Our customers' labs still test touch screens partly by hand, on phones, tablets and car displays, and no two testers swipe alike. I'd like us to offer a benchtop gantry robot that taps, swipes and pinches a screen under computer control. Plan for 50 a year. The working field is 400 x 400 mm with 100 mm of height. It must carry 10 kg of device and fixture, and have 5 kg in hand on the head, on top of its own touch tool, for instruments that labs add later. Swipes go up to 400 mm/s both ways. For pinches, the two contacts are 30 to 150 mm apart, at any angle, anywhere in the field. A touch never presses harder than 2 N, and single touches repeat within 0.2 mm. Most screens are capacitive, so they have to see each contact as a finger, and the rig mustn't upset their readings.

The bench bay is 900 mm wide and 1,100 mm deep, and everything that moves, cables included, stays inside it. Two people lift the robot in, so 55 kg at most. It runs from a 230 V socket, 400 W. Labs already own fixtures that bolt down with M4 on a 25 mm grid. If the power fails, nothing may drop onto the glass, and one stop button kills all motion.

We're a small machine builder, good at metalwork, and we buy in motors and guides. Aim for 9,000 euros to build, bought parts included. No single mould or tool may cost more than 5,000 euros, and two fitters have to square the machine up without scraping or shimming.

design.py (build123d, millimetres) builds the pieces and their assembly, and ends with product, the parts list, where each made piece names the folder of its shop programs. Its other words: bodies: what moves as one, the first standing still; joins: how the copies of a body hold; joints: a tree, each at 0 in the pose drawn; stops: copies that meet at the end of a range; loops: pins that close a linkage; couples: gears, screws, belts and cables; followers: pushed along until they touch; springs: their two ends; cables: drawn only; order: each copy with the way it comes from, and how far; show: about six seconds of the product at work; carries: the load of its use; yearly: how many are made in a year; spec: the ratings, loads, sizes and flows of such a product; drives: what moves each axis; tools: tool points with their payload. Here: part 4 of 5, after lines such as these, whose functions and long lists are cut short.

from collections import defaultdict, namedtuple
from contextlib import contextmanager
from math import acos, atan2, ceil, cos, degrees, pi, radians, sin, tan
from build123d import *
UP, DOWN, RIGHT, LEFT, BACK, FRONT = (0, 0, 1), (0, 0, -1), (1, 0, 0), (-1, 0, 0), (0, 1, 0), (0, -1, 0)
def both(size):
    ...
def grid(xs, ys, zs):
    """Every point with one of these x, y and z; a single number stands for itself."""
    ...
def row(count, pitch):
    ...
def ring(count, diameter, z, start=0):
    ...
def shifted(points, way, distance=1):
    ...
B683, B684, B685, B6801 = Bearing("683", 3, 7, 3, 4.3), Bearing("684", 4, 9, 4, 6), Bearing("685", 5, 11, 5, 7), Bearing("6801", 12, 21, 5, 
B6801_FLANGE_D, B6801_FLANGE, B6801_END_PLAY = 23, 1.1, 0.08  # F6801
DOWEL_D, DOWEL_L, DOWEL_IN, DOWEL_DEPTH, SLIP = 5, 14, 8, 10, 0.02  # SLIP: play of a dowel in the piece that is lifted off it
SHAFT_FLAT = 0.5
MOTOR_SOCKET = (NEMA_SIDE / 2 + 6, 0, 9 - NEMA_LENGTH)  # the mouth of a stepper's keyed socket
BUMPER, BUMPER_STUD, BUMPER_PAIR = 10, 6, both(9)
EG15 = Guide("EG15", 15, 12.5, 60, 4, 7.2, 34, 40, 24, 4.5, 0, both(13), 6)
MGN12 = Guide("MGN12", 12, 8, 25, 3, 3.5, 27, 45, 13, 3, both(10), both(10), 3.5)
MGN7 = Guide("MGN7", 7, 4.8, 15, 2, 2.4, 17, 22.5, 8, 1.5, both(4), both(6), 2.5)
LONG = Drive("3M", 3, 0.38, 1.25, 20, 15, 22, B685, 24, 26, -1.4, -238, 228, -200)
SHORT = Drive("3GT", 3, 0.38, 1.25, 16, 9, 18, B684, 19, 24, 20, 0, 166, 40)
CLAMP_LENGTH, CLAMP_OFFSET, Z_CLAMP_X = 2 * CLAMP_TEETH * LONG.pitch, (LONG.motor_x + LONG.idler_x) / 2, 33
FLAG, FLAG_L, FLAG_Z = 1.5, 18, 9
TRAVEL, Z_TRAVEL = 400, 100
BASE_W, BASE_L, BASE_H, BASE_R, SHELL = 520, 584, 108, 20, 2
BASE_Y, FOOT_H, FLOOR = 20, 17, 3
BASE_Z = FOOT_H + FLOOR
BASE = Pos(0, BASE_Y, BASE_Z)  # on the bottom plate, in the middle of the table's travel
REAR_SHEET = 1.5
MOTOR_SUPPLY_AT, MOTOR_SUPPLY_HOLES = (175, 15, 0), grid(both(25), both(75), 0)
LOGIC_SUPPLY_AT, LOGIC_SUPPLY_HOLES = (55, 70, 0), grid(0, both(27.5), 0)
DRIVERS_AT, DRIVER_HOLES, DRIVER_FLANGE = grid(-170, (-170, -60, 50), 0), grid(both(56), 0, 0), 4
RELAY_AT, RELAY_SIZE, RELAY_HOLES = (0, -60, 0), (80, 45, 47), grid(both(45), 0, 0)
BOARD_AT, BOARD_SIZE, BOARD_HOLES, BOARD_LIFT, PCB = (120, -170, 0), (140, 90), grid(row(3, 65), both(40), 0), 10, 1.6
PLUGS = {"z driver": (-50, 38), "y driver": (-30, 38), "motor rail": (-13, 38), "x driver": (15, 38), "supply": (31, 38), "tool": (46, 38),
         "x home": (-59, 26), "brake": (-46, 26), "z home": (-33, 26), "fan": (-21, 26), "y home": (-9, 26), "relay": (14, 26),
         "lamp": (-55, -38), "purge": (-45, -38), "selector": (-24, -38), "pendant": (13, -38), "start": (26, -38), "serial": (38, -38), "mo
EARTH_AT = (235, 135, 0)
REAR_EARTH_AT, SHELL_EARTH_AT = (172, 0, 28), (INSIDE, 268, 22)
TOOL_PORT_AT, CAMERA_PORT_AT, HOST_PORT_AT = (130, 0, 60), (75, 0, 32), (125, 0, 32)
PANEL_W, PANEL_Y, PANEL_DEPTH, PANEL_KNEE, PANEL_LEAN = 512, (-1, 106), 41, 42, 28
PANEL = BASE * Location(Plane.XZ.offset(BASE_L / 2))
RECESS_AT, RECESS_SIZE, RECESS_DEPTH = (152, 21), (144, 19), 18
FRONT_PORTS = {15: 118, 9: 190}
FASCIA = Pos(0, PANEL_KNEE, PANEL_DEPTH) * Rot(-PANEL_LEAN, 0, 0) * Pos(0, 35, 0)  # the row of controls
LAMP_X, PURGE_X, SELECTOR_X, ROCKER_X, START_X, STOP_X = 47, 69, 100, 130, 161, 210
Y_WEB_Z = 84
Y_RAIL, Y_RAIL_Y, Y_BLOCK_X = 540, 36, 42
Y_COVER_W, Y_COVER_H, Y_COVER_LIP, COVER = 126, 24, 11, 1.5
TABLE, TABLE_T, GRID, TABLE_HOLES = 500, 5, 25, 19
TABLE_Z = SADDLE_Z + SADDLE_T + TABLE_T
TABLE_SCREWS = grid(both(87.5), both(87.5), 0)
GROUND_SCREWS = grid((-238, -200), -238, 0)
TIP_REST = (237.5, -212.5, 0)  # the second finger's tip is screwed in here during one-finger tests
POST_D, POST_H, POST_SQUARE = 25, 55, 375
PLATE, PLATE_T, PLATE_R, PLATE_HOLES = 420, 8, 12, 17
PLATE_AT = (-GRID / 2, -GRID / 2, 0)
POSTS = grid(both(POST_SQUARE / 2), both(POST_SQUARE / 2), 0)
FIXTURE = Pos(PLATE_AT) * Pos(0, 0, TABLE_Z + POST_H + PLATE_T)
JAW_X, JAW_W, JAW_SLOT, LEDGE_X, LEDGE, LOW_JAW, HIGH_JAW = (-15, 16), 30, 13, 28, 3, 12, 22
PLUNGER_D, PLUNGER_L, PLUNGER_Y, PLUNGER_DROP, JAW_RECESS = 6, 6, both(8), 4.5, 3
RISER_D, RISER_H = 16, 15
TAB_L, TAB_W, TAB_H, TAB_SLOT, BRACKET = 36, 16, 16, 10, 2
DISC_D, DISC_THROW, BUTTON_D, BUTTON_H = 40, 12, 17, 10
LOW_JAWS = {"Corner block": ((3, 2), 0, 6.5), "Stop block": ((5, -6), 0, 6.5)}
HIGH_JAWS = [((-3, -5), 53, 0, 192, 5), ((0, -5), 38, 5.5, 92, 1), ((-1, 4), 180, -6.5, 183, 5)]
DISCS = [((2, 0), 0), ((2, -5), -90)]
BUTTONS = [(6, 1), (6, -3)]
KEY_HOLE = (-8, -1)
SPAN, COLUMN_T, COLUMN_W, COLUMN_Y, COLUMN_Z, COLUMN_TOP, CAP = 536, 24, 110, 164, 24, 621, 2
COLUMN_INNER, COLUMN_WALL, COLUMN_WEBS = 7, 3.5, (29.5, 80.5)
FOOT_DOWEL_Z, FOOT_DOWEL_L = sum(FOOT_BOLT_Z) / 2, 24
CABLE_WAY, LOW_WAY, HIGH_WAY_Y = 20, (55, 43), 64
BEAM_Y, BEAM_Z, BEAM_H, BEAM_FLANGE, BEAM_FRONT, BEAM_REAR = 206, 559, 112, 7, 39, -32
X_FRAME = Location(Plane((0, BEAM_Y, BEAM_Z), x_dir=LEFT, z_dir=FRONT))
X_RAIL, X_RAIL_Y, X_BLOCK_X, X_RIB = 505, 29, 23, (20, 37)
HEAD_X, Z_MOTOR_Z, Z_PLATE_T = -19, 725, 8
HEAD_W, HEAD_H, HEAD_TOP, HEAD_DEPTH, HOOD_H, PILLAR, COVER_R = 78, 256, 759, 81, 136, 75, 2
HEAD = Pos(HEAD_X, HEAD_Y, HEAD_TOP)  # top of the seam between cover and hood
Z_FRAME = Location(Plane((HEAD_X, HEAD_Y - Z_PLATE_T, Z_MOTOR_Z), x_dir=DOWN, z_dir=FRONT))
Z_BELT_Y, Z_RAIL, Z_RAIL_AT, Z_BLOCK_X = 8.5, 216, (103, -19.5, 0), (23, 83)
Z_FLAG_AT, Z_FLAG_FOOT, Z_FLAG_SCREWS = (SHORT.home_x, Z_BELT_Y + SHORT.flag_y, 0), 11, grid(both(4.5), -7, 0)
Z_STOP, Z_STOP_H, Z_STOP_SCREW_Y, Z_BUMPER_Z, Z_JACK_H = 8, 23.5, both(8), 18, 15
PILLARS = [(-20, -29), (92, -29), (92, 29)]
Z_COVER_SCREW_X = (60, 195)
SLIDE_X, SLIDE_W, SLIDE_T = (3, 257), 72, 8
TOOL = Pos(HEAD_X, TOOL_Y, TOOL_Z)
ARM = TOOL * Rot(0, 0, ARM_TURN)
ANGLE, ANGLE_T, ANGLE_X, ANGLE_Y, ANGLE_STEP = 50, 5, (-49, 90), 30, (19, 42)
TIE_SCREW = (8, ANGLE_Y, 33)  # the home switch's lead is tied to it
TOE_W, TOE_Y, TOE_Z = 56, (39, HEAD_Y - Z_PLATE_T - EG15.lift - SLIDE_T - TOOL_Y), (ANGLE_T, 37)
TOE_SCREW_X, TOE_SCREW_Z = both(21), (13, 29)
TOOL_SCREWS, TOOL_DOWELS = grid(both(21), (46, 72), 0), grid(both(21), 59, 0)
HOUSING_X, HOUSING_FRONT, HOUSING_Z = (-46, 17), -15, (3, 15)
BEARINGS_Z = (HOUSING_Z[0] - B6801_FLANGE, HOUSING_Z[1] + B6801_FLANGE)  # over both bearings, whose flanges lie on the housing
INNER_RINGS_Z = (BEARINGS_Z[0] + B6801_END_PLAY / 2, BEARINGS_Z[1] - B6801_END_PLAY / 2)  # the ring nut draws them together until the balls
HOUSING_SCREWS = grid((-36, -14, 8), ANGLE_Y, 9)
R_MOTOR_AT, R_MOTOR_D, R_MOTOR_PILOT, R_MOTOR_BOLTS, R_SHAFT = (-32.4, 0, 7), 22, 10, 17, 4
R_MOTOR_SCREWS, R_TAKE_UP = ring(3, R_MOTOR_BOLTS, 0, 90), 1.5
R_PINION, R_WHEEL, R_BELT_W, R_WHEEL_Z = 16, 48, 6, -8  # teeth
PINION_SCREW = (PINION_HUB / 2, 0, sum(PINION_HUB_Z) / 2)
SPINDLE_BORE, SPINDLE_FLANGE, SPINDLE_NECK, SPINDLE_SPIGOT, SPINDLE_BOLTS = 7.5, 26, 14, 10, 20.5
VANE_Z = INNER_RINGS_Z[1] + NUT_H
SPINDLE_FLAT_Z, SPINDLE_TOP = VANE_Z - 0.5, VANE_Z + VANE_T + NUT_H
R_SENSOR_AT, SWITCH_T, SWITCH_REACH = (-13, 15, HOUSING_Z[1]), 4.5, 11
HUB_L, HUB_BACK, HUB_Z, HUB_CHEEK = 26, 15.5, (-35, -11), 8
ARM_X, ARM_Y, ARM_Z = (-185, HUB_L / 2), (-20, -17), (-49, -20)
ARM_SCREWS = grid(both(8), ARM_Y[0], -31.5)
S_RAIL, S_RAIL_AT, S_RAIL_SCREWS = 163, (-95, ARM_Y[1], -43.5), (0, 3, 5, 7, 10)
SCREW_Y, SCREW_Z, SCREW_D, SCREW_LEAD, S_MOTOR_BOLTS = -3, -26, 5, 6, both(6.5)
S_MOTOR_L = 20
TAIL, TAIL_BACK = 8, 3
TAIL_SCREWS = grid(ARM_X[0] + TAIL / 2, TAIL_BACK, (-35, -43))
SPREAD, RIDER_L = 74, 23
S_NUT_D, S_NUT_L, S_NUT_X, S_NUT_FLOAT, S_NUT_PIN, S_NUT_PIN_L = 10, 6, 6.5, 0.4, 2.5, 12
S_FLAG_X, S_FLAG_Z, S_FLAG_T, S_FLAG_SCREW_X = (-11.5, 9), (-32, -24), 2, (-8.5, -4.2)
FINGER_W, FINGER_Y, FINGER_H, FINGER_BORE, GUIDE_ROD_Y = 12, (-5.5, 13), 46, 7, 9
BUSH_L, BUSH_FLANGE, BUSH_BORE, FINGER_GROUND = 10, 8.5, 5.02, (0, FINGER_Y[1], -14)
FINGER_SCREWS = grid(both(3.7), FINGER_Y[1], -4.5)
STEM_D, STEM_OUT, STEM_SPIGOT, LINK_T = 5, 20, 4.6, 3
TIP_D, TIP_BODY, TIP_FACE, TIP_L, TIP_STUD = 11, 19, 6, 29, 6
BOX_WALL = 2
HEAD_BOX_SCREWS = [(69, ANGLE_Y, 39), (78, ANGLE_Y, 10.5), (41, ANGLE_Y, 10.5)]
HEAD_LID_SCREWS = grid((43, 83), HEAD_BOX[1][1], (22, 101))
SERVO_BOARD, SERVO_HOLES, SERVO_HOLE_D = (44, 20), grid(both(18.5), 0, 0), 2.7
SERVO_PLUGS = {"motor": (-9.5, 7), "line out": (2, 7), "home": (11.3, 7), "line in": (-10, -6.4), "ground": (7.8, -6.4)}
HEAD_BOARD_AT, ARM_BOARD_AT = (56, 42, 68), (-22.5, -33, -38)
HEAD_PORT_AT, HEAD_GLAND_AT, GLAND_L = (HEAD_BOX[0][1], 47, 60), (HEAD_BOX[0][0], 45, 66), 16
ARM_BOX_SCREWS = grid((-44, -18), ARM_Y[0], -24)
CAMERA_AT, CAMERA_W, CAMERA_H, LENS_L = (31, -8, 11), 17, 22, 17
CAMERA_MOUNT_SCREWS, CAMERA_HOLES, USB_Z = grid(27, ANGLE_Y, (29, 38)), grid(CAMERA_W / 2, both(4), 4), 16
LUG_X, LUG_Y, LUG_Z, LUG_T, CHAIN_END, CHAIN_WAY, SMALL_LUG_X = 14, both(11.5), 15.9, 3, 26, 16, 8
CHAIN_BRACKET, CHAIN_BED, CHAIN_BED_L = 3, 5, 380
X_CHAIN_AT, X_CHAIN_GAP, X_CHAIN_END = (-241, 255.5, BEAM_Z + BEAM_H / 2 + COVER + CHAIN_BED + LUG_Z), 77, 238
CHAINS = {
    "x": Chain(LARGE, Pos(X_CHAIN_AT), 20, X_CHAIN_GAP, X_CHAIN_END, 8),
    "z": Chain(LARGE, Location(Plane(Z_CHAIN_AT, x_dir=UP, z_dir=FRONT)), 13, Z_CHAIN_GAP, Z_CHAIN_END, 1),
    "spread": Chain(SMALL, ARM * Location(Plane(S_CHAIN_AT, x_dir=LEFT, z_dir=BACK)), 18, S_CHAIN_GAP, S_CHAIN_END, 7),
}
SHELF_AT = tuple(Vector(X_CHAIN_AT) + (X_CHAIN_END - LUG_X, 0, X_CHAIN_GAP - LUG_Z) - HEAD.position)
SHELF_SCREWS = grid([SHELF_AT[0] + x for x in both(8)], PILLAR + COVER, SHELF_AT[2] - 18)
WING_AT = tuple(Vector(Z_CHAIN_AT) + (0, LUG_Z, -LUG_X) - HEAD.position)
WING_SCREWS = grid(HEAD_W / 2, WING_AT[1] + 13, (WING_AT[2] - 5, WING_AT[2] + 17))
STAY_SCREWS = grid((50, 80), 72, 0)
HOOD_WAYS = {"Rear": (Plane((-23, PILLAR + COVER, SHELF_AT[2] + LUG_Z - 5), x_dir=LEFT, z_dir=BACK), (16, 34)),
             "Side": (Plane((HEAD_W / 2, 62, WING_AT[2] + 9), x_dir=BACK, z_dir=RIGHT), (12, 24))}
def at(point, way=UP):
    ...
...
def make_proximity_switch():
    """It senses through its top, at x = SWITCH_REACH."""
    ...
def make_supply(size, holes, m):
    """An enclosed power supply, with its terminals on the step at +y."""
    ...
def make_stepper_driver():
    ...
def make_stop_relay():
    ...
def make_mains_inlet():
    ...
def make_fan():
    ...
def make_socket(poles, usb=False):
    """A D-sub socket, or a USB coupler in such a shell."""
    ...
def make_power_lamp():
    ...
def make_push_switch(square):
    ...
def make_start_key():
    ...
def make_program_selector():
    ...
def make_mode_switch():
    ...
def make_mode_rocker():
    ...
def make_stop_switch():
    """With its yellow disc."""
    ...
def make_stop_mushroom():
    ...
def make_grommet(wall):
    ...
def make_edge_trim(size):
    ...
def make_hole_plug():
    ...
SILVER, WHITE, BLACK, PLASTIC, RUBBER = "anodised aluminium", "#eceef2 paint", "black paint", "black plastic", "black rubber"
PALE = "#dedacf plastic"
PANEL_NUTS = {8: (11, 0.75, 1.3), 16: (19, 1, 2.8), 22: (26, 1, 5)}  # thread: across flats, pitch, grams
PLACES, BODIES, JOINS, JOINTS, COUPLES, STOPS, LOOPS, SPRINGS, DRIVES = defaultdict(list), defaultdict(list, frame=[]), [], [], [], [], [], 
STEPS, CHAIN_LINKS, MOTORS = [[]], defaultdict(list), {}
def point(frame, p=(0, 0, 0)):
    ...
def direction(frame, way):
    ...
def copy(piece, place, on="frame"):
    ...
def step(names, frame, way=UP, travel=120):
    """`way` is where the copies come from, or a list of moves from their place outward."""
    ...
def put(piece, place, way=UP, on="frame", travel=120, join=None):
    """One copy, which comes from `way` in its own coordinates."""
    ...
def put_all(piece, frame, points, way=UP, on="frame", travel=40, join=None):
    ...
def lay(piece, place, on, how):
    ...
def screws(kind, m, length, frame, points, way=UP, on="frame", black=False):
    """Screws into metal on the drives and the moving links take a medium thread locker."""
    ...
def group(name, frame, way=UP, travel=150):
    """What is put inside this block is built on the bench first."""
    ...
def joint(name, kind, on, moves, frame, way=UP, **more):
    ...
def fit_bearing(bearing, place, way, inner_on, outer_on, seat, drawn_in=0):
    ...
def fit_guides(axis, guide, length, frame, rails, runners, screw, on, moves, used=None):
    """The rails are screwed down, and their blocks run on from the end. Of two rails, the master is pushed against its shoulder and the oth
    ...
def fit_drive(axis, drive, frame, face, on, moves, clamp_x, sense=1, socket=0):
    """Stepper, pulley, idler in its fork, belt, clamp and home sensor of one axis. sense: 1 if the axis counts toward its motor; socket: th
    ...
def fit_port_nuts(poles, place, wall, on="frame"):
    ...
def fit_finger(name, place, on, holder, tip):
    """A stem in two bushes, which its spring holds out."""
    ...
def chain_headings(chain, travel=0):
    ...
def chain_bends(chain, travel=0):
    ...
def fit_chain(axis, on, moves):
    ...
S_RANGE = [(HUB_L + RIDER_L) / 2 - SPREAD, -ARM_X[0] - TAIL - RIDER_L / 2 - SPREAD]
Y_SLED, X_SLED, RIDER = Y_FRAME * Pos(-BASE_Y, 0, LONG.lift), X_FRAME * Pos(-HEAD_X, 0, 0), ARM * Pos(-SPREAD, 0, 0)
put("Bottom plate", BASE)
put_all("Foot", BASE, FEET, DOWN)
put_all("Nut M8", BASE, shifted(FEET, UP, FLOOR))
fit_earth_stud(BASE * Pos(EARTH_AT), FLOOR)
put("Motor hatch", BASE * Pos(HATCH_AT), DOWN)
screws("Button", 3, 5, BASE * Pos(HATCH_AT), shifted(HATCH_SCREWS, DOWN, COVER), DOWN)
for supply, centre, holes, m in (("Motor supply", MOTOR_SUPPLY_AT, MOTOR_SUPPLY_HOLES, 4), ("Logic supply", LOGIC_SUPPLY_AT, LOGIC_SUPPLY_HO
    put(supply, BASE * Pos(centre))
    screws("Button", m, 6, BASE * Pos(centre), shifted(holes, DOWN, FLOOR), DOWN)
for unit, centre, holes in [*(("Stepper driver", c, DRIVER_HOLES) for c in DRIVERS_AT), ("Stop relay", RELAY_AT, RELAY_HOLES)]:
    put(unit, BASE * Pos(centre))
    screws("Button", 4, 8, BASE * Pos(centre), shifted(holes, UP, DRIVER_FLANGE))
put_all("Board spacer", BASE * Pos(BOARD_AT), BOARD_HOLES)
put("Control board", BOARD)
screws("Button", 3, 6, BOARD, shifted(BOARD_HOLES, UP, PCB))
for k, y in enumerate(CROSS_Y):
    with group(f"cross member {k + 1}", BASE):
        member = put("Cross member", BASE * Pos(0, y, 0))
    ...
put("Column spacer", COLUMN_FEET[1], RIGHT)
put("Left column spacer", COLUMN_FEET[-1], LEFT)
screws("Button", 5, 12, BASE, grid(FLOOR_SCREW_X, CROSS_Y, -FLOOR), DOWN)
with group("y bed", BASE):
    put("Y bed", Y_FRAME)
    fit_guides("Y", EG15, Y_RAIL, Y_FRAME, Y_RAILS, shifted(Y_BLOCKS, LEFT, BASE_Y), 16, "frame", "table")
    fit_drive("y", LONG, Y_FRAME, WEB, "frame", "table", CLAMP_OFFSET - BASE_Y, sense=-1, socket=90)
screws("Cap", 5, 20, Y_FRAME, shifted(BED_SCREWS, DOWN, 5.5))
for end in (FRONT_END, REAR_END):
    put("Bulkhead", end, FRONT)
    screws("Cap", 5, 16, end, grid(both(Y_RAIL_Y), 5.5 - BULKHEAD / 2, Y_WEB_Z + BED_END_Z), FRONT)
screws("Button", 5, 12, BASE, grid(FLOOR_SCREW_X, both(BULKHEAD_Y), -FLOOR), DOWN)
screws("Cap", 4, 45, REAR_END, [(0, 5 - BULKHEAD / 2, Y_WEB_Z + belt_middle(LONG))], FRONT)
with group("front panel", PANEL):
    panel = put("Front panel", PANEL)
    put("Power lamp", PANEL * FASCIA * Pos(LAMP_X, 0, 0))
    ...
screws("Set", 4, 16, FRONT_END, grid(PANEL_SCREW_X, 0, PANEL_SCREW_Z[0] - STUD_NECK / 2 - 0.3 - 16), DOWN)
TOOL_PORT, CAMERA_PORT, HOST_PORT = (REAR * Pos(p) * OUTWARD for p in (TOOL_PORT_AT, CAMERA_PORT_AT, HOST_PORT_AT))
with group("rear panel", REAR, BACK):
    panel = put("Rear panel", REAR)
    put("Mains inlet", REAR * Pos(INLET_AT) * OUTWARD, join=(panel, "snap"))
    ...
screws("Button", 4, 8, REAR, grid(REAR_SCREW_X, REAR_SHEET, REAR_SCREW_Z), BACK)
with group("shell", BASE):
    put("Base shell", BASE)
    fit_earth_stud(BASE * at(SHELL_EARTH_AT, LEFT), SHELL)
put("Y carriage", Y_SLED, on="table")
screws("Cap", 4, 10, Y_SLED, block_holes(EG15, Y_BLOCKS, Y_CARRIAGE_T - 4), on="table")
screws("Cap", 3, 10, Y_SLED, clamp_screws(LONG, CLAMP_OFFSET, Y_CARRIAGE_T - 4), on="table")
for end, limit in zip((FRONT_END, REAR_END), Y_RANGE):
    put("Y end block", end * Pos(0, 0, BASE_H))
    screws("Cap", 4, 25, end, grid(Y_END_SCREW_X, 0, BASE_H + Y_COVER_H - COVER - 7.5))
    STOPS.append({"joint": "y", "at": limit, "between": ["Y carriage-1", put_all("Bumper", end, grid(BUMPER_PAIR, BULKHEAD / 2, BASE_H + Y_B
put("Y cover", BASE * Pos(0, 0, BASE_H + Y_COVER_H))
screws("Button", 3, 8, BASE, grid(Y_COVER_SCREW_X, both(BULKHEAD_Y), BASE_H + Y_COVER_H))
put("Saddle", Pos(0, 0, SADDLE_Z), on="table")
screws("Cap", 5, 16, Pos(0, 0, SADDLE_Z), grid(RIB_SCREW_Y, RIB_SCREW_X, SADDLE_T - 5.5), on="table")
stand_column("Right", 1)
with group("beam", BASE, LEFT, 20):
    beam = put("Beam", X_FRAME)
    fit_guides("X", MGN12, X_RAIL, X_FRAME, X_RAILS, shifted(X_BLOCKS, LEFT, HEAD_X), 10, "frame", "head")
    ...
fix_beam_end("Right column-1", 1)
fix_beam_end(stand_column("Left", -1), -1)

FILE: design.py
# ---- head
with group("z unit", Z_FRAME):
    put("Z plate", Z_FRAME, on="head")
    fit_guides("Z", EG15, Z_RAIL, Z_FRAME, [Z_RAIL_AT], Z_BLOCKS, 14, "head", "slide")
    fit_drive("z", SHORT, Z_FRAME * Pos(0, Z_BELT_Y, 0), Z_PLATE_T, "head", "slide", Z_CLAMP_X)
    put("Z jack block", Z_FRAME * Pos(Z_JACK_AT), on="head")
    screws("Cap", 3, 20, Z_FRAME * Pos(Z_JACK_AT), shifted(Z_JACK_SCREWS, UP, Z_JACK_H), on="head")
    screws("Cap", 4, 20, Z_FRAME * Pos(Z_JACK_AT), [(Z_STOP / 2, 0, belt_middle(SHORT))], RIGHT, "head")
    for k, (centre, turn, limit) in enumerate(zip(Z_STOPS, (0, 180), (0, -Z_TRAVEL))):
        end = Z_FRAME * Pos(centre) * Rot(0, 0, turn)
        with group(f"z stop {k + 1}", end, travel=40):
            put("Z stop", end, on="head")
            STOPS.append({"joint": "z", "at": limit, "between": [f"Z guide block-{k + 1}", *put_all("Bumper", end, [(Z_STOP / 2, 0, Z_BUMPER_Z)], RIGHT, "head")]})
        screws("Cap", 3, 25, end, grid(0, Z_STOP_SCREW_Y, Z_STOP_H - 4.5), on="head")
    put_all("Hood pillar", Z_FRAME, [(x, y, -Z_PLATE_T) for x, y in PILLARS], DOWN, "head")
    with group("hood", HEAD, BACK):
        hood = put("Motor hood", HEAD, on="head")
        for name, (plane, _) in HOOD_WAYS.items():
            lay(f"{name} edge trim", HEAD * Location(plane), "head", "wound")  # pushed on round the edge
        for piece, points, way in (("X chain shelf", SHELF_SCREWS, BACK), ("Z chain wing", WING_SCREWS, RIGHT)):
            put_all("Clinch nut", HEAD, shifted(points, way, -COVER), tuple(-Vector(way)), "head", 10, (hood, "press"))
            put(piece, HEAD, way, "head")
            screws("Button", 3, 6, HEAD, shifted(points, way, CHAIN_BRACKET), way, "head")
    screws("Button", 4, 8, HEAD, HOOD_SCREWS, BACK, "head")
screws("Cap", 4, 10, Z_FRAME, shifted(Z_PLATE_BOLTS, DOWN, 4.5), on="head")
SLIDE = Z_FRAME * Pos(0, 0, EG15.lift)
with group("z slide", SLIDE):
    put("Z slide", SLIDE, on="slide")
    put("Z home flag", SLIDE * Pos(Z_FLAG_AT), DOWN, "slide")
    screws("Button", 3, 8, SLIDE * Pos(Z_FLAG_AT), shifted(Z_FLAG_SCREWS, DOWN, FLAG), DOWN, "slide")
    toe = put("Z foot", TOOL, FRONT, "slide")
    screws("Cap", 4, 16, TOOL, grid(TOE_SCREW_X, TOE_Y[1] + SLIDE_T, TOE_SCREW_Z), BACK, "slide")
    put_all("Tool dowel", TOOL, shifted(TOOL_DOWELS, UP, ANGLE_T + 4.5), DOWN, "slide", join=(toe, "press"))
screws("Cap", 4, 12, SLIDE, block_holes(EG15, Z_BLOCKS, SLIDE_T), on="slide")
screws("Cap", 3, 10, SLIDE * Pos(0, Z_BELT_Y, 0), clamp_screws(SHORT, Z_CLAMP_X, SLIDE_T - 3), on="slide")
put("Z cover", HEAD, FRONT, "head")
for side in both(1):
    screws("Button", 3, 6, HEAD, grid(side * HEAD_W / 2, -Z_PLATE_T / 2, [Z_MOTOR_Z - HEAD_TOP - x for x in Z_COVER_SCREW_X]), (side, 0, 0), "head")

# ---- tool
R_MOTOR = TOOL * Pos(R_MOTOR_AT)
S_MOTOR = ARM * Location(Plane((HUB_L / 2, SCREW_Y, SCREW_Z), x_dir=BACK, z_dir=RIGHT))
HEAD_PORT = TOOL * Location(Plane(HEAD_PORT_AT, x_dir=UP, z_dir=RIGHT))
HEAD_PCB = TOOL * Location(Plane(HEAD_BOARD_AT, x_dir=DOWN, z_dir=BACK))
ARM_PCB = ARM * Location(Plane(ARM_BOARD_AT, x_dir=LEFT, z_dir=BACK))

with group("tool", TOOL, [(0, 0, -8), (0, -200, 0)]):
    with group("rotary unit", TOOL):
        hub = put("Arm hub", ARM, on="arm")
        fit_finger("first finger", ARM * Pos(0, 0, HUB_Z[0]), "arm", hub, tip=True)
        screws("Cap", 2, 6, ARM * Pos(0, HUB_BACK - FINGER_Y[1], HUB_Z[0]), FINGER_SCREWS, BACK, "arm")
        put("Arm", ARM, FRONT, "arm")
        screws("Countersunk", 3, 8, ARM, ARM_SCREWS, FRONT, "arm")
        with group("arm box", ARM, FRONT):
            put("Arm box", ARM, on="arm")
            put("Servo board", ARM_PCB, on="arm")
            screws("Tapping", 2.2, 6.5, ARM_PCB, shifted(SERVO_HOLES, UP, PCB), on="arm", black=True)
        screws("Tapping", 2.2, 9.5, ARM, shifted(ARM_BOX_SCREWS, BACK, ARM_Y[1] - ARM_Y[0]), BACK, "arm", black=True)
        fit_guides("Arm", MGN7, S_RAIL, ARM * Location(Plane(S_RAIL_AT, x_dir=RIGHT, z_dir=BACK)), [(0, 0, 0)], [(-SPREAD - S_RAIL_AT[0], 0, 0)], 5, "arm", "rider", S_RAIL_SCREWS)
        motor = step([copy("Spread motor", S_MOTOR, "arm"), copy("Spread screw", S_MOTOR, "spread screw"), copy("Spread encoder", S_MOTOR * Pos(0, 0, S_MOTOR_L), "arm")], S_MOTOR, UP, 220)
        screws("Cap", 2, 20, ARM, shifted(S_MOTOR_SCREWS, RIGHT, 9), LEFT, "arm")
        with group("rider", ARM, LEFT, 160):
            rider = put("Rider", RIDER, on="rider")
            nut = put("Spread nut", RIDER * Location(Plane((S_NUT_X, SCREW_Y, SCREW_Z), x_dir=BACK, z_dir=RIGHT)), BACK, "rider", 20)
            put_all("Nut pin", RIDER, shifted([S_NUT_LOCK], FRONT, S_NUT_PIN_L), BACK, "rider", join=(rider, "press"))
            put("Rider flag", RIDER, BACK, "rider")
            screws("Cap", 2, 5, RIDER, shifted(S_FLAG_SCREWS, BACK, S_FLAG_T), BACK, "rider")
        screws("Cap", 2, 3, RIDER, shifted(RIDER_SCREWS, FRONT, 2.5), BACK, "rider")
        fit_finger("second finger", RIDER * Pos(0, 0, HUB_Z[0]), "rider", rider, tip=False)  # for one-finger tests its tip waits on the table
        screws("Cap", 3, 16, RIDER, [(0, GUIDE_ROD_Y, ARM_Z[1] - 5)], UP, "rider")
        put("Home switch", ARM * Pos(0, SWITCH_T, 0) * Location(Plane(S_SENSOR_AT, x_dir=LEFT, z_dir=FRONT)), DOWN, "arm")  # it faces the rider
        screws("Cap", 2, 8, ARM, shifted([S_SENSOR_AT], BACK, SWITCH_T), BACK, "arm")
        with group("arm tail", ARM, LEFT):  # its bearing is pressed in on the bench, by the outer ring; it then slips over the screw's journal
            tail = put("Arm tail", ARM, on="arm")
            inner = fit_bearing(B683, ARM * at((ARM_X[0] + TAIL - B683.width, SCREW_Y, SCREW_Z), RIGHT), UP, "spread screw", "arm", tail)
        screws("Cap", 2.5, 20, ARM, shifted(TAIL_SCREWS, FRONT, 2.8), BACK, "arm")
        JOINS.append([inner, motor[1], "glue"])  # medium-strength retaining compound, with activator on the stainless journal; it cures with the tail screwed tight
        joint("spread screw", "hinge", "arm", "spread screw", S_MOTOR)
        COUPLES.append({"follows": "spread screw", "drive": "spread", "ratio": 360 / SCREW_LEAD, "between": [motor[1], nut], "unit": True})
        STOPS.extend({"joint": "spread", "at": limit, "between": [rider, other]} for limit, other in zip(S_RANGE, (hub, tail)))
        DRIVES.append({"joint": "spread", "by": motor[:2], "rated": 6, "peak": 12, "speed": 100})  # 2.3 mN m through 4.4:1 and a 6 mm lead, at 58%
        spindle = put("Spindle", ARM, on="arm")
        wheel = put("Rotary wheel", ARM * Pos(0, 0, R_WHEEL_Z), on="arm")
        screws("Cap", 2.5, 12, ARM, ring(4, SPINDLE_BOLTS, R_WHEEL_Z + 5, 45), on="arm")
        belt = lay("Rotary belt", TOOL * Pos(R_MOTOR_AT[0], 0, R_WHEEL_Z + 1), "slide", "wound")  # endless: it is looped over the bare spindle and round the wheel
        with group("rotary housing", TOOL):
            housing = put("Rotary housing", TOOL, on="slide")
            fit_bearing(B6801, TOOL * Pos(0, 0, BEARINGS_Z[0]), DOWN, "arm", "slide", housing, B6801_END_PLAY / 2)
            put("Bearing spacer", TOOL * Pos(0, 0, INNER_RINGS_Z[0] + B6801.width), on="arm")
            fit_bearing(B6801, TOOL * at((0, 0, BEARINGS_Z[1]), DOWN), DOWN, "arm", "slide", housing, B6801_END_PLAY / 2)
            with group("rotary motor", TOOL):
                motor = step([copy("Rotary gearhead", R_MOTOR, "slide"), copy("Rotary output", R_MOTOR, "r pinion"),
                              copy("Rotary motor", R_MOTOR * Pos(0, 0, 33), "slide"), copy("Rotary encoder", R_MOTOR * Pos(0, 0, 63), "slide")], R_MOTOR)
                pinion = put("Rotary pinion", TOOL * Pos(R_MOTOR_AT[0], 0, R_WHEEL_Z), DOWN, "r pinion")
                screws("Set", 2, 3, PLACES["Rotary pinion"][0], [(R_SHAFT / 2 - SHAFT_FLAT + 3, *PINION_SCREW[1:])], RIGHT, "r pinion")
            screws("Cap", 2, 8, R_MOTOR, shifted(R_MOTOR_SCREWS, UP, HOUSING_Z[0] - R_MOTOR_AT[2]), DOWN, "slide")
            put("Home switch", TOOL * Pos(R_SENSOR_AT), on="slide")
            screws("Cap", 2, 8, TOOL, shifted([R_SENSOR_AT], UP, SWITCH_T), on="slide")
        put("Ring nut", ARM * Pos(0, 0, INNER_RINGS_Z[1]), on="arm")
        put("Home vane", ARM * Pos(0, 0, VANE_Z), on="arm")
        put("Ring nut", ARM * Pos(0, 0, SPINDLE_TOP) * Rot(180, 0, 0), DOWN, "arm")
        joint("r pinion", "hinge", "slide", "r pinion", R_MOTOR)
        COUPLES.append({"follows": "r pinion", "drive": "r", "ratio": R_WHEEL / R_PINION, "between": [pinion, wheel], "belt": belt})
        DRIVES.append({"joint": "r", "by": motor[:2], "rated": 0.25, "peak": 0.5, "speed": 180})  # 7 mN m through 19:1 and 3:1, at 65%
    put("Tool bracket", TOOL, BACK, "slide")
    screws("Cap", 3, 12, TOOL, shifted(HOUSING_SCREWS, BACK, ANGLE_T), BACK, "slide")
    screws("Button", 3, 5, TOOL, [TIE_SCREW], FRONT, "slide")
    with group("head box", TOOL):
        put("Head box", TOOL, on="slide")
        put("Servo board", HEAD_PCB, on="slide")
        screws("Tapping", 2.2, 6.5, HEAD_PCB, shifted(SERVO_HOLES, UP, PCB), on="slide", black=True)
        put("Socket 25", HEAD_PORT, on="slide")
        put_all("Jack post", HEAD_PORT, port_screws(25, 1), on="slide")
        fit_port_nuts(25, HEAD_PORT, 2 * BOX_WALL, "slide")
        put("Head box lid", TOOL, BACK, "slide")
        screws("Tapping", 2.2, 6.5, TOOL, shifted(HEAD_LID_SCREWS, BACK, COVER), BACK, "slide", black=True)
    screws("Tapping", 2.9, 13, TOOL, HEAD_BOX_SCREWS, FRONT, "slide")
    put("Z chain stay", TOOL, on="slide")
    screws("Countersunk", 3, 8, TOOL, STAY_SCREWS, DOWN, "slide")
    put("Camera mount", TOOL, on="slide")
    screws("Countersunk", 3, 10, TOOL, shifted(CAMERA_MOUNT_SCREWS, FRONT, 5), FRONT, "slide", black=True)
    camera = put("Camera", TOOL * Pos(CAMERA_AT), on="slide")
    screws("Cap", 2, 8, TOOL * Pos(CAMERA_AT), shifted(CAMERA_HOLES, RIGHT, 4), RIGHT, "slide")
screws("Countersunk", 4, 12, TOOL, TOOL_SCREWS, DOWN, "slide")
fit_chain("x", "frame", "head")
fit_chain("z", "head", "slide")
fit_chain("spread", "arm", "rider")
for port, body in ((HEAD_PORT, "slide"), (TOOL_PORT, "frame")):
    put("Tool plug", port * Pos(0, 0, 7), on=body)
    put_all("Thumb screw", port, port_screws(25, 31), on=body)
put("Camera plug", TOOL * Pos(CAMERA_AT) * Pos(CAMERA_W / 2, 0, USB_Z), RIGHT, "slide", join=(camera, "press"))
put("USB plug", CAMERA_PORT * Location(Plane((0, 0, 7), x_dir=UP, z_dir=BACK)), RIGHT, join=("USB socket-1", "press"))

# ---- table and holders
with group("table", BASE, travel=60):
    put("Table", Pos(0, 0, TABLE_Z), on="table")
    put_all("Post", Pos(PLATE_AT) * Pos(0, 0, TABLE_Z), POSTS, on="table")
    put("Touch tip", Pos(0, 0, TABLE_Z) * at(TIP_REST, DOWN), DOWN, "table", 40)
    screws("Button", 6, 16, Pos(PLATE_AT) * Pos(0, 0, TABLE_Z - TABLE_T), POSTS, DOWN, "table", black=True)
screws("Countersunk", 5, 12, Pos(0, 0, TABLE_Z), TABLE_SCREWS, on="table")
screws("Cap", 4, 5, Pos(0, 0, TABLE_Z), GROUND_SCREWS, on="table")
put("Fixture plate", FIXTURE, on="table", travel=60)
screws("Button", 6, 16, FIXTURE, POSTS, on="table", black=True)


def on_grid(hole):
    return FIXTURE * Pos(hole[0] * GRID, hole[1] * GRID, 0)


def fit_jaw(piece, hole, turn, slid, height):
    place = on_grid(hole) * Rot(0, 0, turn) * Pos(0, slid, 0)
    put(piece, place, on="table", travel=30)
    for way, seats in plunger_seats(height, lip=piece != "Stop block").items():
        put_all("Spring plunger", place, seats, way, "table", 12)


for piece, (hole, turn, slid) in LOW_JAWS.items():
    fit_jaw(piece, hole, turn, slid, LOW_JAW)
    screws("Button", 4, 16, on_grid(hole), [(0, 0, LOW_JAW - JAW_RECESS)], on="table", black=True)
for hole, turn, slid, swing, reach in HIGH_JAWS:
    fit_jaw("Clamp block", hole, turn, slid, HIGH_JAW)
    put("Clamp riser", on_grid(hole) * Pos(0, 0, HIGH_JAW), on="table", travel=20)
    put("Clamp finger", on_grid(hole) * Rot(0, 0, swing) * Pos(reach, 0, HIGH_JAW + RISER_H), on="table", travel=20)
    screws("Button", 4, 45, on_grid(hole), [(0, 0, HIGH_JAW + RISER_H + BRACKET)], on="table", black=True)
for hole, turn in DISCS:
    put("Support disc", on_grid(hole) * Rot(0, 0, turn) * Pos(DISC_THROW, 0, 0), on="table", travel=20)
    screws("Countersunk", 4, 10, on_grid(hole), [(0, 0, LEDGE)], on="table", black=True)
for hole in BUTTONS:
    put("Round stop", on_grid(hole), on="table", travel=20)
    screws("Countersunk", 4, 16, on_grid(hole), [(0, 0, BUTTON_H)], on="table", black=True)
put("Hex key", on_grid(KEY_HOLE) * Pos(0, 0, -PLATE_T - POST_H) * Rot(0, 0, -28), on="table", travel=90, join=("Table-1", "rests"))


# ================================================================ the robot at work
def show(*moves):
    stages, now = [], defaultdict(float)
    for seconds, goal in moves:
        count = max([1] + [ceil(3 * abs(goal[a] - now[a]) / CHAINS[a].link.pitch) for a in goal if a in CHAINS])
        for k in range(1, count + 1):
            move = {a: now[a] + (v - now[a]) * k / count for a, v in goal.items()}
            for axis in (a for a in goal if a in CHAINS):
                drawn, bends = chain_bends(CHAINS[axis]), chain_bends(CHAINS[axis], move[axis])
                free = next(i for i, h in enumerate(chain_headings(CHAINS[axis])) if h > 10)
                move.update({f"{axis} link {i + 1}": bends[i] - drawn[i] for i in range(CHAINS[axis].still, CHAINS[axis].count - 1) if i != free})
            stages.append({"move": {a: round(v, 3) for a, v in move.items()}, "seconds": round(seconds / count, 3), "steady": count > 1})
        now.update(goal)
    return stages


TIP_Z = HUB_Z[0] - FINGER_H - STEM_OUT - TIP_L
SHOW = show(
    (1.0, {"x": 100, "y": 140, "z": -40}),  # over the near end of the device's place
    (0.4, {"z": -94}), (0.25, {"z": -83}), (0.25, {"z": -94}),  # double tap in the air; glass 10 mm over the plate would push the finger 4 mm into its spring
    (0.8, {"y": 10}),  # swipe
    (0.4, {"z": -45}),
    (0.9, {"y": 60, "r": 101, "spread": -30}),  # turn the arm along the table
    (0.7, {"spread": 30}), (0.4, {"spread": 0}),  # the stroke of a pinch, in the air
    (1.2, {"x": -100, "y": -90, "z": 0, "r": 0}),
    (0.7, {"x": 0, "y": 0}),
)


# ================================================================ cables
# Rails: 230 V from the fused, switched inlet feeds the logic supply, and the motor supply through output 1 of the safety relay.
#   Earth goes to a stud in the bottom plate, and from there by leads of their own to studs in the rear panel and the shell.
#   Frame, front panel and bridge are bonded through their screws, whose seats and threads are masked from paint and anodising.
#   36 V 9.7 A (motor supply): the three drivers, and from each 2.8 A a phase to the socket of the X, Y or Z stepper (0.5 mm2); a sense lead to the control board.
#   24 V 2.2 A (logic supply): the control board, which makes 5 V 1 A. The board feeds safety relay (0.08 A), fan (0.06 A) and lamp, sends step and direction,
#   and reads the drivers' ready outputs, three home sensors, the panel, the pendant and RS-232.
#   24 V 0.8 A for the tool's motors passes output 2 of the relay. The tool cable takes it, with 24 V for logic and RS-485, to the servo board in the head box
#   (R motor, encoder and home switch), and the grey five-core cable on to that in the arm box (spread motor, encoder, home switch, the fingers' ground).
#   Each finger's ground runs from its lead through the body's bare bore, the bushes, the spring and the stem to the tip.
#   24 V 0.3 A for the Z brake passes output 3. Whatever the firmware does, the brake closes if the motor rail falls under 30 V or a driver is not ready.
# The stop button's two NC contacts are the relay's two channels: all five motors go dead, and Z is held. Each output is two force-guided contacts in series.
#   The relay stays off until the start button's second contact resets it, and does not reset with a welded contact.
# Leads are drawn through column, chains and hood with their crimp contacts bare, which then click into the plugs; the arm's plug passes gland and spindle lengthwise.
# The camera takes 5 V 0.2 A from the test computer, through the two USB sockets in the rear panel.
CABLES = []
GREY, EARTH = "#6f7682 plastic", "#8aa620 plastic"


def laid(d, body, frame, *corners):
    """Straight runs, with bends of a little over three diameters' radius."""
    corners = [Vector(c) for c in corners]
    runs = [(b - a).normalized() for a, b in zip(corners, corners[1:])]
    way = [(corners[0], runs[0])]
    for corner, before, after in zip(corners[1:], runs, runs[1:]):
        back = 3.1 * d * tan(radians(before.get_angle(after)) / 2)
        way += [(corner - before * back, before), (corner + after * back, after)]
    way.append((corners[-1], runs[-1]))
    way = way[:1] + [b for a, b in zip(way, way[1:]) if (b[0] - a[0]).dot(b[1]) > 1]
    return [[body, point(frame, p), direction(frame, heading)] for p, heading in way]


def hung(body, frame, *points):
    """A free curve through the points."""
    points = [Vector(p) for p in points]
    runs = [(b - a) / (b - a).length ** 2 for a, b in zip(points, points[1:])]
    return [[body, point(frame, p), direction(frame, (a + b).normalized())] for p, a, b in zip(points, runs[:1] + runs, runs + runs[-1:])]


def in_chain(axis, across, inward):
    return [[body, point(place, (CHAINS[axis].link.pitch / 2, across, inward)), direction(place, RIGHT)] for body, place in CHAIN_LINKS[axis]]


def cable(d, finish, *stretches):
    CABLES.append({"d": d, "finish": finish, "through": [p for stretch in stretches for p in stretch]})


def raised(start, height, *plan):
    """Up from a terminal, then on at one height."""
    return [start, *((x, y, height) for x, y, *_ in (start, *plan))]


def hop(d, height, start, *plan):
    cable(d, RUBBER, laid(d, "frame", BASE, *raised(start, height, *plan), plan[-1]))


def plug(name):
    return point(Pos(BOARD_AT), (*PLUGS[name], BOARD_LIFT + PCB))


def terminal(axis, x):
    return point(Pos(DRIVERS_AT["zyx".index(axis)]), (x, 42, 24))


def on_relay(x, y):
    return point(Pos(RELAY_AT), (x, y, RELAY_SIZE[2]))


def up_the_column(across, outer):
    """Corners from the base into the left column, and out of it into the beam."""
    x, shift = -SPAN / 2 - COLUMN_INNER - (10 if outer else 5), 4 if outer else -1
    return [(x, COLUMN_Y + LOW_WAY[0] + across, COLUMN_Z + LOW_WAY[1] - shift), (x, COLUMN_Y + HIGH_WAY_Y + across, BEAM_Z + shift)]


def into_x_chain(across, inward):
    x, y, z = Vector(X_CHAIN_AT) + (-13 - inward, across, inward)
    return [(x, y, z), (X_CHAIN_AT[0] + 4, y, z)]


def into_hood(across, inward):
    """From the X chain's moving end, in the head's frame."""
    y, z = SHELF_AT[1] + across, SHELF_AT[2] + LUG_Z - inward
    return [(8, y, z), (-24 - across, y, z)]


# ---- in the base
SIGNAL, POWER, PHASES, MAINS, SAFE = 35, 0, -35, 15, -15  # along a driver's terminals; the safety relay's two rows
cable(6, RUBBER, laid(6, "frame", BASE, *raised((88, 112, 16), 56, (205, 132), (205, 261.5))))
cable(2.5, EARTH, laid(2.5, "frame", BASE, *raised((*EARTH_AT[:2], 13), 38, (213, 135), (213, 261.5))))
REAR_STUD = (REAR_EARTH_AT[0], BASE_L / 2 + REAR_SHEET - 16, REAR_EARTH_AT[2])
cable(2.5, EARTH, laid(2.5, "frame", BASE, REAR_STUD, (REAR_STUD[0], EARTH_AT[1], REAR_STUD[2]), *shifted([(-30, 0, 5), (-4, 0, 5)], EARTH_AT)))
SHELL_STUD = point(Pos(SHELL - 16, 0, 0), SHELL_EARTH_AT)
cable(2.5, EARTH, laid(2.5, "frame", BASE, SHELL_STUD, (224, *SHELL_STUD[1:]), (224, 148, SHELL_STUD[2]), *shifted([(-2, 3, 6)], EARTH_AT)))
hop(5, 66, (76, 112, 16), on_relay(10, MAINS))
hop(5, 66, on_relay(28, MAINS), (205, 115, 16))
hop(4, 52, (40, 112, 16), (75, -30), plug("supply"))
hop(3, 38, (165, 115, 16), plug("motor rail"))
hop(4, 62, plug("relay"), on_relay(28, SAFE))
for k, axis in enumerate("zyx"):
    hop(4, 50, (149 - 8 * k, 115, 16), (120, 64 + 8 * k), terminal(axis, POWER))
    start, end = plug(f"{axis} driver"), terminal(axis, SIGNAL)
    hop(3, 40, start, *[(start[0], -116 + 5 * k), (-100 + 5 * k, -116 + 5 * k), (-100 + 5 * k, end[1])] * (k > 0), end)
Y_SOCKET, X_SOCKET, Z_SOCKET = (point(frame.inverse() * MOTORS[axis] * Pos(-4, 0, 0), MOTOR_SOCKET) for axis, frame in (("y", BASE), ("x", Pos()), ("z", HEAD)))
hop(3, 34, plug("y home"), (plug("y home")[0], LONG.home_x), (-LONG.flag_y, LONG.home_x, Y_WEB_Z))
cable(5, RUBBER, laid(5, "frame", BASE, *raised(terminal("y", PHASES), 55, (-235, -50), (-235, -170)), (-235, *Y_SOCKET[1:]), Y_SOCKET))
cable(2.5, RUBBER, laid(2.5, "frame", BASE, *raised(plug("fan"), 67, (-85, -144), (-85, 255), (-121, 255)), (-121, 277, 67)))
cable(4, RUBBER, laid(4, "frame", BASE, *raised(plug("tool"), TOOL_PORT_AT[2], (166, 200), (TOOL_PORT_AT[0], 255), (TOOL_PORT_AT[0], 284.5))))
cable(4, RUBBER, laid(4, "frame", Pos(), *(point(port, (0, 0, -depth)) for port, depth in ((CAMERA_PORT, 9), (CAMERA_PORT, 34), (HOST_PORT, 34), (HOST_PORT, 9)))))
for name, x, depth in (("lamp", LAMP_X, 16), ("purge", PURGE_X, 24), ("selector", SELECTOR_X, 26), ("mode", ROCKER_X, 17), ("start", START_X, 24), ("stop", STOP_X, 36)):
    behind = [point(BASE.inverse() * PANEL * FASCIA, (x, 0, -z)) for z in (70, depth)]
    if name in PLUGS:
        cable(3, RUBBER, laid(3, "frame", BASE, *raised(plug(name), behind[0][2]), *behind))
    if name in ("start", "stop"):  # the safety relay's reset, and its two channels
        cable(3, RUBBER, laid(3, "frame", BASE, *raised(on_relay(10 if name == "stop" else -8, SAFE), 58, (x + 4, -215)), *shifted(behind, RIGHT, 4)))
for name, x in zip(("pendant", "serial"), FRONT_PORTS.values()):
    behind = [point(BASE.inverse() * PANEL, (x, RECESS_AT[1], z)) for z in (-25, PANEL_DEPTH - RECESS_DEPTH - 9)]
    cable(3, RUBBER, laid(3, "frame", BASE, *raised(plug(name), 32), *behind))

# ---- up the left column to the X and Z drives
TO_BEAM = {}
for name, across, lane in (("z", 2.7, -195), ("x", -2.7, -205)):
    low, high = up_the_column(across, True)
    plan = [(lane, -85)] * (name == "z") + [(lane, low[1] - BASE_Y)]
    TO_BEAM[name] = [point(BASE, p) for p in raised(terminal(name, PHASES), low[2] - BASE_Z, *plan)] + [low, high]

for k, name in enumerate(("x home", "brake", "z home")):
    low, high = up_the_column(3.4 * (k - 1), False)
    plan = [(20, -102 + 5 * k), (-112 + 4 * k, -102 + 5 * k), (-112 + 4 * k, low[1] - BASE_Y)]
    TO_BEAM[name] = [point(BASE, p) for p in raised(plug(name), low[2] - BASE_Z, *plan)] + [low, high]
cable(5, RUBBER, laid(5, "frame", Pos(), *TO_BEAM["x"], (-240, *TO_BEAM["x"][-1][1:]), (-150, *X_SOCKET[1:]), X_SOCKET))
cable(3, RUBBER, laid(3, "frame", Pos(), *TO_BEAM["x home"], *(point(X_FRAME, (LONG.home_x, LONG.flag_y, z)) for z in (-25, 0))))
Z_SENSOR = [point(HEAD.inverse() * Z_FRAME, (SHORT.home_x, Z_BELT_Y + SHORT.flag_y, z)) for z in (-30, 0)]
for name, d, across, end in (("z", 5, -4, [(-20, 70, -52), (-20, Z_SOCKET[1], -72), (-20, Z_SOCKET[1], -100), (*Z_SOCKET[:2], -100), Z_SOCKET]),
                             ("brake", 3, 0.6, [(-24.6, 64, -41.6), (-24.6, 64, -17), (-14.2, 64, -17)]),
                             ("z home", 3, 4.4, [(-28.4, 22, -41.6), (-28.4, 22, Z_SENSOR[0][2]), *Z_SENSOR])):
    rise = into_x_chain(across, -3)
    cable(d, RUBBER, laid(d, "frame", Pos(), *TO_BEAM[name], (rise[0][0], *TO_BEAM[name][-1][1:]), (*rise[0][:2], 594 - 3 * across), *rise),
          in_chain("x", across, -3), laid(d, "head", HEAD, *into_hood(across, -3), *end))

# ---- the two pale cables: from the rear panel round the table's travel, through the beam and both chains to the tool
for d, across, x, z, port, out, behind, loop in (
        (5.5, -3.5, 63.5, -113, TOOL_PORT, 44, [(134, 400, 66), (121, 458, 45), (54, 490, 57), (-18, 492, 115), (-97, 462, 207), (-133, 425, 272), (-154, 375, 339), (-188, 305, 425), (-238, 258, 468)],
         [(63.5, 76, 192), (63.5, 76, 182), (63.5, 73.5, 164), (71, 62, 147), (86, 55, 135), (101, 51, 129), (120, 49, 122), (138, 47, 107), (149, 47, 90), (152, 47, 77), (147, 47, 65), (135, 47, 60), (131, 47, 60)]),
        (4, 3, 58, -118.5, CAMERA_PORT, 33, [(66, 400, 52), (10, 470, 56), (-78, 492, 74), (-112, 488, 119), (-168, 450, 246), (-172, 385, 330), (-196, 315, 419), (-240, 266, 468)],
         [(58, 76, 192), (58, 76, 182), (58, 73, 162), (67, 58, 145), (87, 48, 134), (100, 38, 130), (99, 24, 126), (87, 17, 121), (73, 9, 109), (70, 3, 92), (78, -2, 76), (88, -5, 59), (88, -8, 40),
          (72, -8, 27), (65.5, -8, 27)])):
    rise, turn = into_x_chain(across, 4), into_hood(across, 4)
    cable(d, PALE, hung("frame", Pos(), point(port, (0, 0, out)), point(port, (0, 0, out + 8)), *behind, (*rise[0][:2], 490), (*rise[0][:2], 505)),
          laid(d, "frame", Pos(), (*rise[0][:2], 560), *rise), in_chain("x", across, 4),
          laid(d, "head", HEAD, *turn, (turn[1][0], 62, turn[1][2] - 10), (turn[1][0], 62, z), (x, 62, z), (x, 24, z), (x, 24, -90)),
          in_chain("z", WING_AT[0] - x, -8)[1:10], hung("slide", TOOL, *loop))

# ---- on the tool
IN_HEAD, IN_ARM = ({name: point(frame.inverse() * board, (*p, PCB + 1)) for name, p in SERVO_PLUGS.items()} for frame, board in ((TOOL, HEAD_PCB), (ARM, ARM_PCB)))
GROUND_LUG = point(Pos(-1.9, 1, HUB_Z[0]), FINGER_GROUND)
cable(3, RUBBER, hung("slide", TOOL, (78, 50, 77), (73, 50.5, 77), (66, 49, 78), IN_HEAD["line in"]))
cable(3, GREY, hung("slide", TOOL, IN_HEAD["line out"], (41, 45.5, 67), (34, 45, 67), (17, 45, 67), (13, 44.5, 67), (1, 35, 62), (-3, 19, 52), (-1, 5, 40), (0, 1.5, 28), (0, 1.5, 24)),
      laid(3, "arm", ARM, (0, 1.5, 0), (0, 1.5, -16.3), (0, -12, -16.3)),
      hung("arm", ARM, (0, -18, -16.3), (-0.3, -25, -17), (-1, -30, -22.5), (-7, -27.5, -30.5), (-17, -26, -31.5), IN_ARM["line out"]))
cable(1.6, PALE, hung("slide", TOOL, IN_HEAD["home"], (41, 46, 62), (34, 45, 64.4), (17, 45, 64.4), (13, 44.5, 64.4), (3, 35, 58), (0, 27, 46), (-2, 26.5, 30), (-2, 25.5, 21.5), (-2, 22, 18), (-2, 18, 17.3)))
cable(1.2, PALE, hung("arm", ARM, (-3, 17.5, -28), (4, 18, -26), (14, 17.5, -18), (15.5, 6, -15), (15.5, -16, -15), (10, -24, -15.5), (2, -26, -17), (0, -26, -23),
                      (-8, -24, -32), (-26, -25, -33), IN_ARM["home"]))
cable(1.2, PALE, hung("arm", ARM, IN_ARM["ground"], (-28, -24, -42), (-8, -23, -35), (-3, -24, -27), (-2.8, -24.5, -21), (-5, -26, -15.5), (-12, -27, -14.7)), in_chain("spread", 0, 0),
      hung("rider", RIDER, *shifted([(-6, 0, 4.8), (-1.5, 2, 5.5), (1, 8, 4.5)], RIDER_LUG), (-4, 16, -20), (-4, 18.2, -28), (-4, 16, -36), (-4, 14, -45), GROUND_LUG))
cable(1.2, PALE, hung("arm", ARM, IN_ARM["ground"], (-26, -27, -44), (-8, -27, -42), (1, -26.5, -40.5), (6.5, -24, -43), (6, -18.5, -48), (0, -11, -49), (-7.5, -6, -49), (-8, 6, -49),
                      (-6.5, 13.6, -49), GROUND_LUG))
for core in row(6, 1.3):  # the six-core ribbons of the two small motors and their encoders
    cable(1.2, "white plastic", hung("slide", TOOL * Pos(-0.55 * core, 0.95 * core, 0), (-27, 8, 76), (-24, 12, 80), (-19, 19, 85), (-13, 30, 80), (-4, 40, 74), (10, 47, 75), (28, 50, 75.2), (38, 50, 75.2)),
          hung("slide", TOOL * Pos(0, 0, core), (46, 48.5, 77), IN_HEAD["motor"]))
    cable(1.2, "white plastic", hung("arm", ARM * Pos(0, 0, core), (38, -11.5, -27), (38, -18, -29), (34, -29, -34), (23, -32, -36), (12, -28, -35), (1, -26, -35)),
          hung("arm", ARM * Pos(core, 0, 0), (-10, -27.5, -36), IN_ARM["motor"]))


def copies(piece, shape):
    return [place * shape for place in PLACES[piece]]


if __name__ == "__main__":
    assembly = Compound(children=[
        *copies("Bottom plate", make_bottom_plate()),  # Bottom plate
        *copies("Motor hatch", make_motor_hatch()),  # Motor hatch
        *copies("Control board", make_control_board()),  # Control board
        *copies("Cross member", make_cross_member()),  # Cross member
        *copies("Y bed", make_y_bed()),  # Y bed
        *copies("Idler fork", make_idler_fork()),  # Idler fork
        *copies("X idler fork", make_x_idler_fork()),  # X idler fork
        *copies("Belt clamp", make_belt_clamp()),  # Belt clamp
        *copies("Clamp plate", make_clamp_plate()),  # Clamp plate
        *copies("Bulkhead", make_bulkhead()),  # Bulkhead
        *copies("Front panel", make_front_panel()),  # Front panel
        *copies("Panel stud", make_panel_stud()),  # Panel stud
        *copies("Rear panel", make_rear_panel()),  # Rear panel
        *copies("Base shell", make_base_shell()),  # Base shell
        *copies("Y carriage", make_y_carriage()),  # Y carriage
        *copies("Y end block", make_y_end_block()),  # Y end block
        *copies("Y cover", make_y_cover()),  # Y cover
        *copies("Saddle", make_saddle()),  # Saddle
        *copies("Beam", make_beam()),  # Beam
        *copies("X end block", make_x_end_block()),  # X end block
        *copies("X carriage", make_x_carriage()),  # X carriage
        *copies("Beam strip", make_beam_strip()),  # Beam strip
        *copies("Beam cover", make_beam_cover()),  # Beam cover
        *copies("Chain bed", make_chain_bed()),  # Chain bed
        *copies("Column spacer", make_column_spacer()),  # Column spacer
        *copies("Left column spacer", make_left_column_spacer()),  # Left column spacer
        *copies("Right column", make_right_column()),  # Right column
        *copies("Column cap", make_column_cap()),  # Column cap
        *copies("Left column", make_left_column()),  # Left column
        *copies("Z plate", make_z_plate()),  # Z plate
        *copies("Z idler fork", make_z_idler_fork()),  # Z idler fork
        *copies("Z belt clamp", make_z_belt_clamp()),  # Z belt clamp
        *copies("Z clamp plate", make_z_clamp_plate()),  # Z clamp plate
        *copies("Z jack block", make_z_jack_block()),  # Z jack block
        *copies("Z stop", make_z_stop()),  # Z stop
        *copies("Motor hood", make_motor_hood()),  # Motor hood
        *copies("X chain shelf", make_x_chain_shelf()),  # X chain shelf
        *copies("Z chain wing", make_z_chain_wing()),  # Z chain wing
        *copies("Z slide", make_z_slide()),  # Z slide
        *copies("Z home flag", make_z_home_flag()),  # Z home flag
        *copies("Z foot", make_z_foot()),  # Z foot
        *copies("Z cover", make_z_cover()),  # Z cover
        *copies("Arm hub", make_arm_hub()),  # Arm hub
        *copies("Finger body", make_finger_body()),  # Finger body
        *copies("Finger bush", make_finger_bush()),  # Finger bush
        *copies("Finger stem", make_finger_stem()),  # Finger stem
        *copies("Finger spring", make_finger_spring()),  # Finger spring
        *copies("Finger link", make_finger_link()),  # Finger link
        *copies("Touch tip", make_touch_tip()),  # Touch tip
        *copies("Arm", make_arm()),  # Arm
        *copies("Arm box", make_arm_box()),  # Arm box
        *copies("Servo board", make_servo_board()),  # Servo board
        *copies("Rider", make_rider()),  # Rider
        *copies("Rider flag", make_rider_flag()),  # Rider flag
        *copies("Arm tail", make_arm_tail()),  # Arm tail
        *copies("Spindle", make_spindle()),  # Spindle
        *copies("Bearing spacer", make_bearing_spacer()),  # Bearing spacer
        *copies("Rotary housing", make_rotary_housing()),  # Rotary housing
        *copies("Ring nut", make_ring_nut()),  # Ring nut
        *copies("Home vane", make_home_vane()),  # Home vane
        *copies("Tool bracket", make_tool_bracket()),  # Tool bracket
        *copies("Head box", make_head_box()),  # Head box
        *copies("Head box lid", make_head_box_lid()),  # Head box lid
        *copies("Z chain stay", make_z_chain_stay()),  # Z chain stay
        *copies("Camera mount", make_camera_mount()),  # Camera mount
        *copies("Table", make_table()),  # Table
        *copies("Post", make_post()),  # Post
        *copies("Fixture plate", make_fixture_plate()),  # Fixture plate
        *copies("Stop block", make_stop_block()),  # Stop block
        *copies("Corner block", make_corner_block()),  # Corner block
        *copies("Clamp block", make_clamp_block()),  # Clamp block
        *copies("Clamp riser", make_clamp_riser()),  # Clamp riser
        *copies("Clamp finger", make_clamp_finger()),  # Clamp finger
        *copies("Support disc", make_support_disc()),  # Support disc
        *copies("Round stop", make_round_stop()),  # Round stop
        *copies("Foot", make_buffer(40, FOOT_H, 8, 12)),  # Foot
        *copies("Nut M8", make_nut(8, 13, 6.8)),  # Nut M8
        *copies("Earth stud", make_screw("Button", 4, 16)),  # Earth stud
        *copies("Earth nut", make_nut(4, 7, 3.2)),  # Earth nut
        *copies("Motor supply", make_supply((115, 215, 30), MOTOR_SUPPLY_HOLES, 4)),  # Motor supply
        *copies("Logic supply", make_supply((82, 99, 30), LOGIC_SUPPLY_HOLES, 3)),  # Logic supply
        *copies("Stepper driver", make_stepper_driver()),  # Stepper driver
        *copies("Stop relay", make_stop_relay()),  # Stop relay
        *copies("Board spacer", make_spacer(3, 5.5, BOARD_LIFT, FLOOR)),  # Board spacer
        *copies("Y rail", make_rail(EG15, Y_RAIL)),  # Y rail
        *copies("Y guide block", make_guide_block(EG15)),  # Y guide block
        *copies("Stepper", make_stepper()),  # Stepper
        *copies("Stepper rotor", make_stepper_rotor()),  # Stepper rotor
        *copies("Pulley 3M", make_pulley(LONG)),  # Pulley 3M
        *copies("Idler 3M", make_idler(LONG)),  # Idler 3M
        *copies("Idler hub 3M", make_idler_hub(LONG)),  # Idler hub 3M
        *copies("Idler axle 5", make_dowel(5, 24)),  # Idler axle 5
        *copies("Home sensor", make_slot_sensor()),  # Home sensor
        *copies("Belt 3M", make_belt(LONG, LONG.idler_x - LONG.motor_x, LONG.width)),  # Belt 3M
        *copies("Power lamp", make_power_lamp()),  # Power lamp
        *copies("Program selector", make_program_selector()),  # Program selector
        *copies("Purge switch", make_push_switch(square=False)),  # Purge switch
        *copies("Purge key", make_can(15, 4)),  # Purge key
        *copies("Mode switch", make_mode_switch()),  # Mode switch
        *copies("Mode rocker", make_mode_rocker()),  # Mode rocker
        *copies("Start switch", make_push_switch(square=True)),  # Start switch
        *copies("Start key", make_start_key()),  # Start key
        *copies("Stop switch", make_stop_switch()),  # Stop switch
        *copies("Stop mushroom", make_stop_mushroom()),  # Stop mushroom
        *copies("Panel nut M8", make_nut(8, PANEL_NUTS[8][0], 3)),  # Panel nut M8
        *copies("Panel nut M16", make_nut(16, PANEL_NUTS[16][0], 3)),  # Panel nut M16
        *copies("Panel nut M22", make_nut(22, PANEL_NUTS[22][0], 3)),  # Panel nut M22
        *copies("Socket 15", make_socket(15)),  # Socket 15
        *copies("Socket 9", make_socket(9)),  # Socket 9
        *copies("Mains inlet", make_mains_inlet()),  # Mains inlet
        *copies("Socket 25", make_socket(25)),  # Socket 25
        *copies("Jack post", make_spacer(3, 4.8, 6, 8)),  # Jack post
        *copies("Nut M3", make_nut(3, 5.5, 2.4)),  # Nut M3
        *copies("USB socket", make_socket(9, usb=True)),  # USB socket
        *copies("Fan", make_fan()),  # Fan
        *copies("Bumper", make_buffer(BUMPER, BUMPER, 4, BUMPER_STUD)),  # Bumper
        *copies("X rail", make_rail(MGN12, X_RAIL)),  # X rail
        *copies("X guide block", make_guide_block(MGN12)),  # X guide block
        *copies("Beam dowel", make_dowel(DOWEL_D, DOWEL_L)),  # Beam dowel
        *copies("Bed dowel", make_dowel(DOWEL_D, DOWEL_L)),  # Bed dowel
        *copies("Foot dowel", make_dowel(DOWEL_D, FOOT_DOWEL_L)),  # Foot dowel
        *copies("Clinch nut", make_clinch_nut()),  # Clinch nut
        *copies("Cover grommet", make_grommet(COVER)),  # Cover grommet
        *copies("Hole plug", make_hole_plug()),  # Hole plug
        *copies("Column grommet", make_grommet(COLUMN_INNER)),  # Column grommet
        *copies("Z rail", make_rail(EG15, Z_RAIL)),  # Z rail
        *copies("Z guide block", make_guide_block(EG15)),  # Z guide block
        *copies("Z stepper", make_stepper(braked=True)),  # Z stepper
        *copies("Z stepper rotor", make_stepper_rotor(braked=True)),  # Z stepper rotor
        *copies("Brake", make_brake()),  # Brake
        *copies("Brake disc", make_brake_disc()),  # Brake disc
        *copies("Pulley 3GT", make_pulley(SHORT)),  # Pulley 3GT
        *copies("Idler 3GT", make_idler(SHORT)),  # Idler 3GT
        *copies("Bearing 683 inner", make_inner_ring(B683)),  # Bearing 683 inner
        *copies("Bearing 683 outer", make_outer_ring(B683)),  # Bearing 683 outer
        *copies("Idler hub 3GT", make_idler_hub(SHORT)),  # Idler hub 3GT
        *copies("Idler axle 4", make_dowel(4, 18)),  # Idler axle 4
        *copies("Belt 3GT", make_belt(SHORT, SHORT.idler_x - SHORT.motor_x, SHORT.width)),  # Belt 3GT
        *copies("Hood pillar", make_spacer(4, 7, PILLAR)),  # Hood pillar
        *copies("Rear edge trim", make_edge_trim(HOOD_WAYS["Rear"][1])),  # Rear edge trim
        *copies("Side edge trim", make_edge_trim(HOOD_WAYS["Side"][1])),  # Side edge trim
        *copies("Tool dowel", make_dowel(3, 8)),  # Tool dowel
        *copies("Guide rod", make_dowel(2.5, 30)),  # Guide rod
        *copies("Arm rail", make_rail(MGN7, S_RAIL)),  # Arm rail
        *copies("Arm guide block", make_guide_block(MGN7)),  # Arm guide block
        *copies("Spread motor", make_spread_motor()),  # Spread motor
        *copies("Spread screw", make_spread_screw()),  # Spread screw
        *copies("Spread encoder", make_can(19, 9)),  # Spread encoder
        *copies("Spread nut", make_spread_nut()),  # Spread nut
        *copies("Nut pin", make_dowel(S_NUT_PIN, S_NUT_PIN_L)),  # Nut pin
        *copies("Home switch", make_proximity_switch()),  # Home switch
        *copies("Rotary wheel", make_rotary_wheel()),  # Rotary wheel
        *copies("Bearing 6801 inner", make_inner_ring(B6801)),  # Bearing 6801 inner
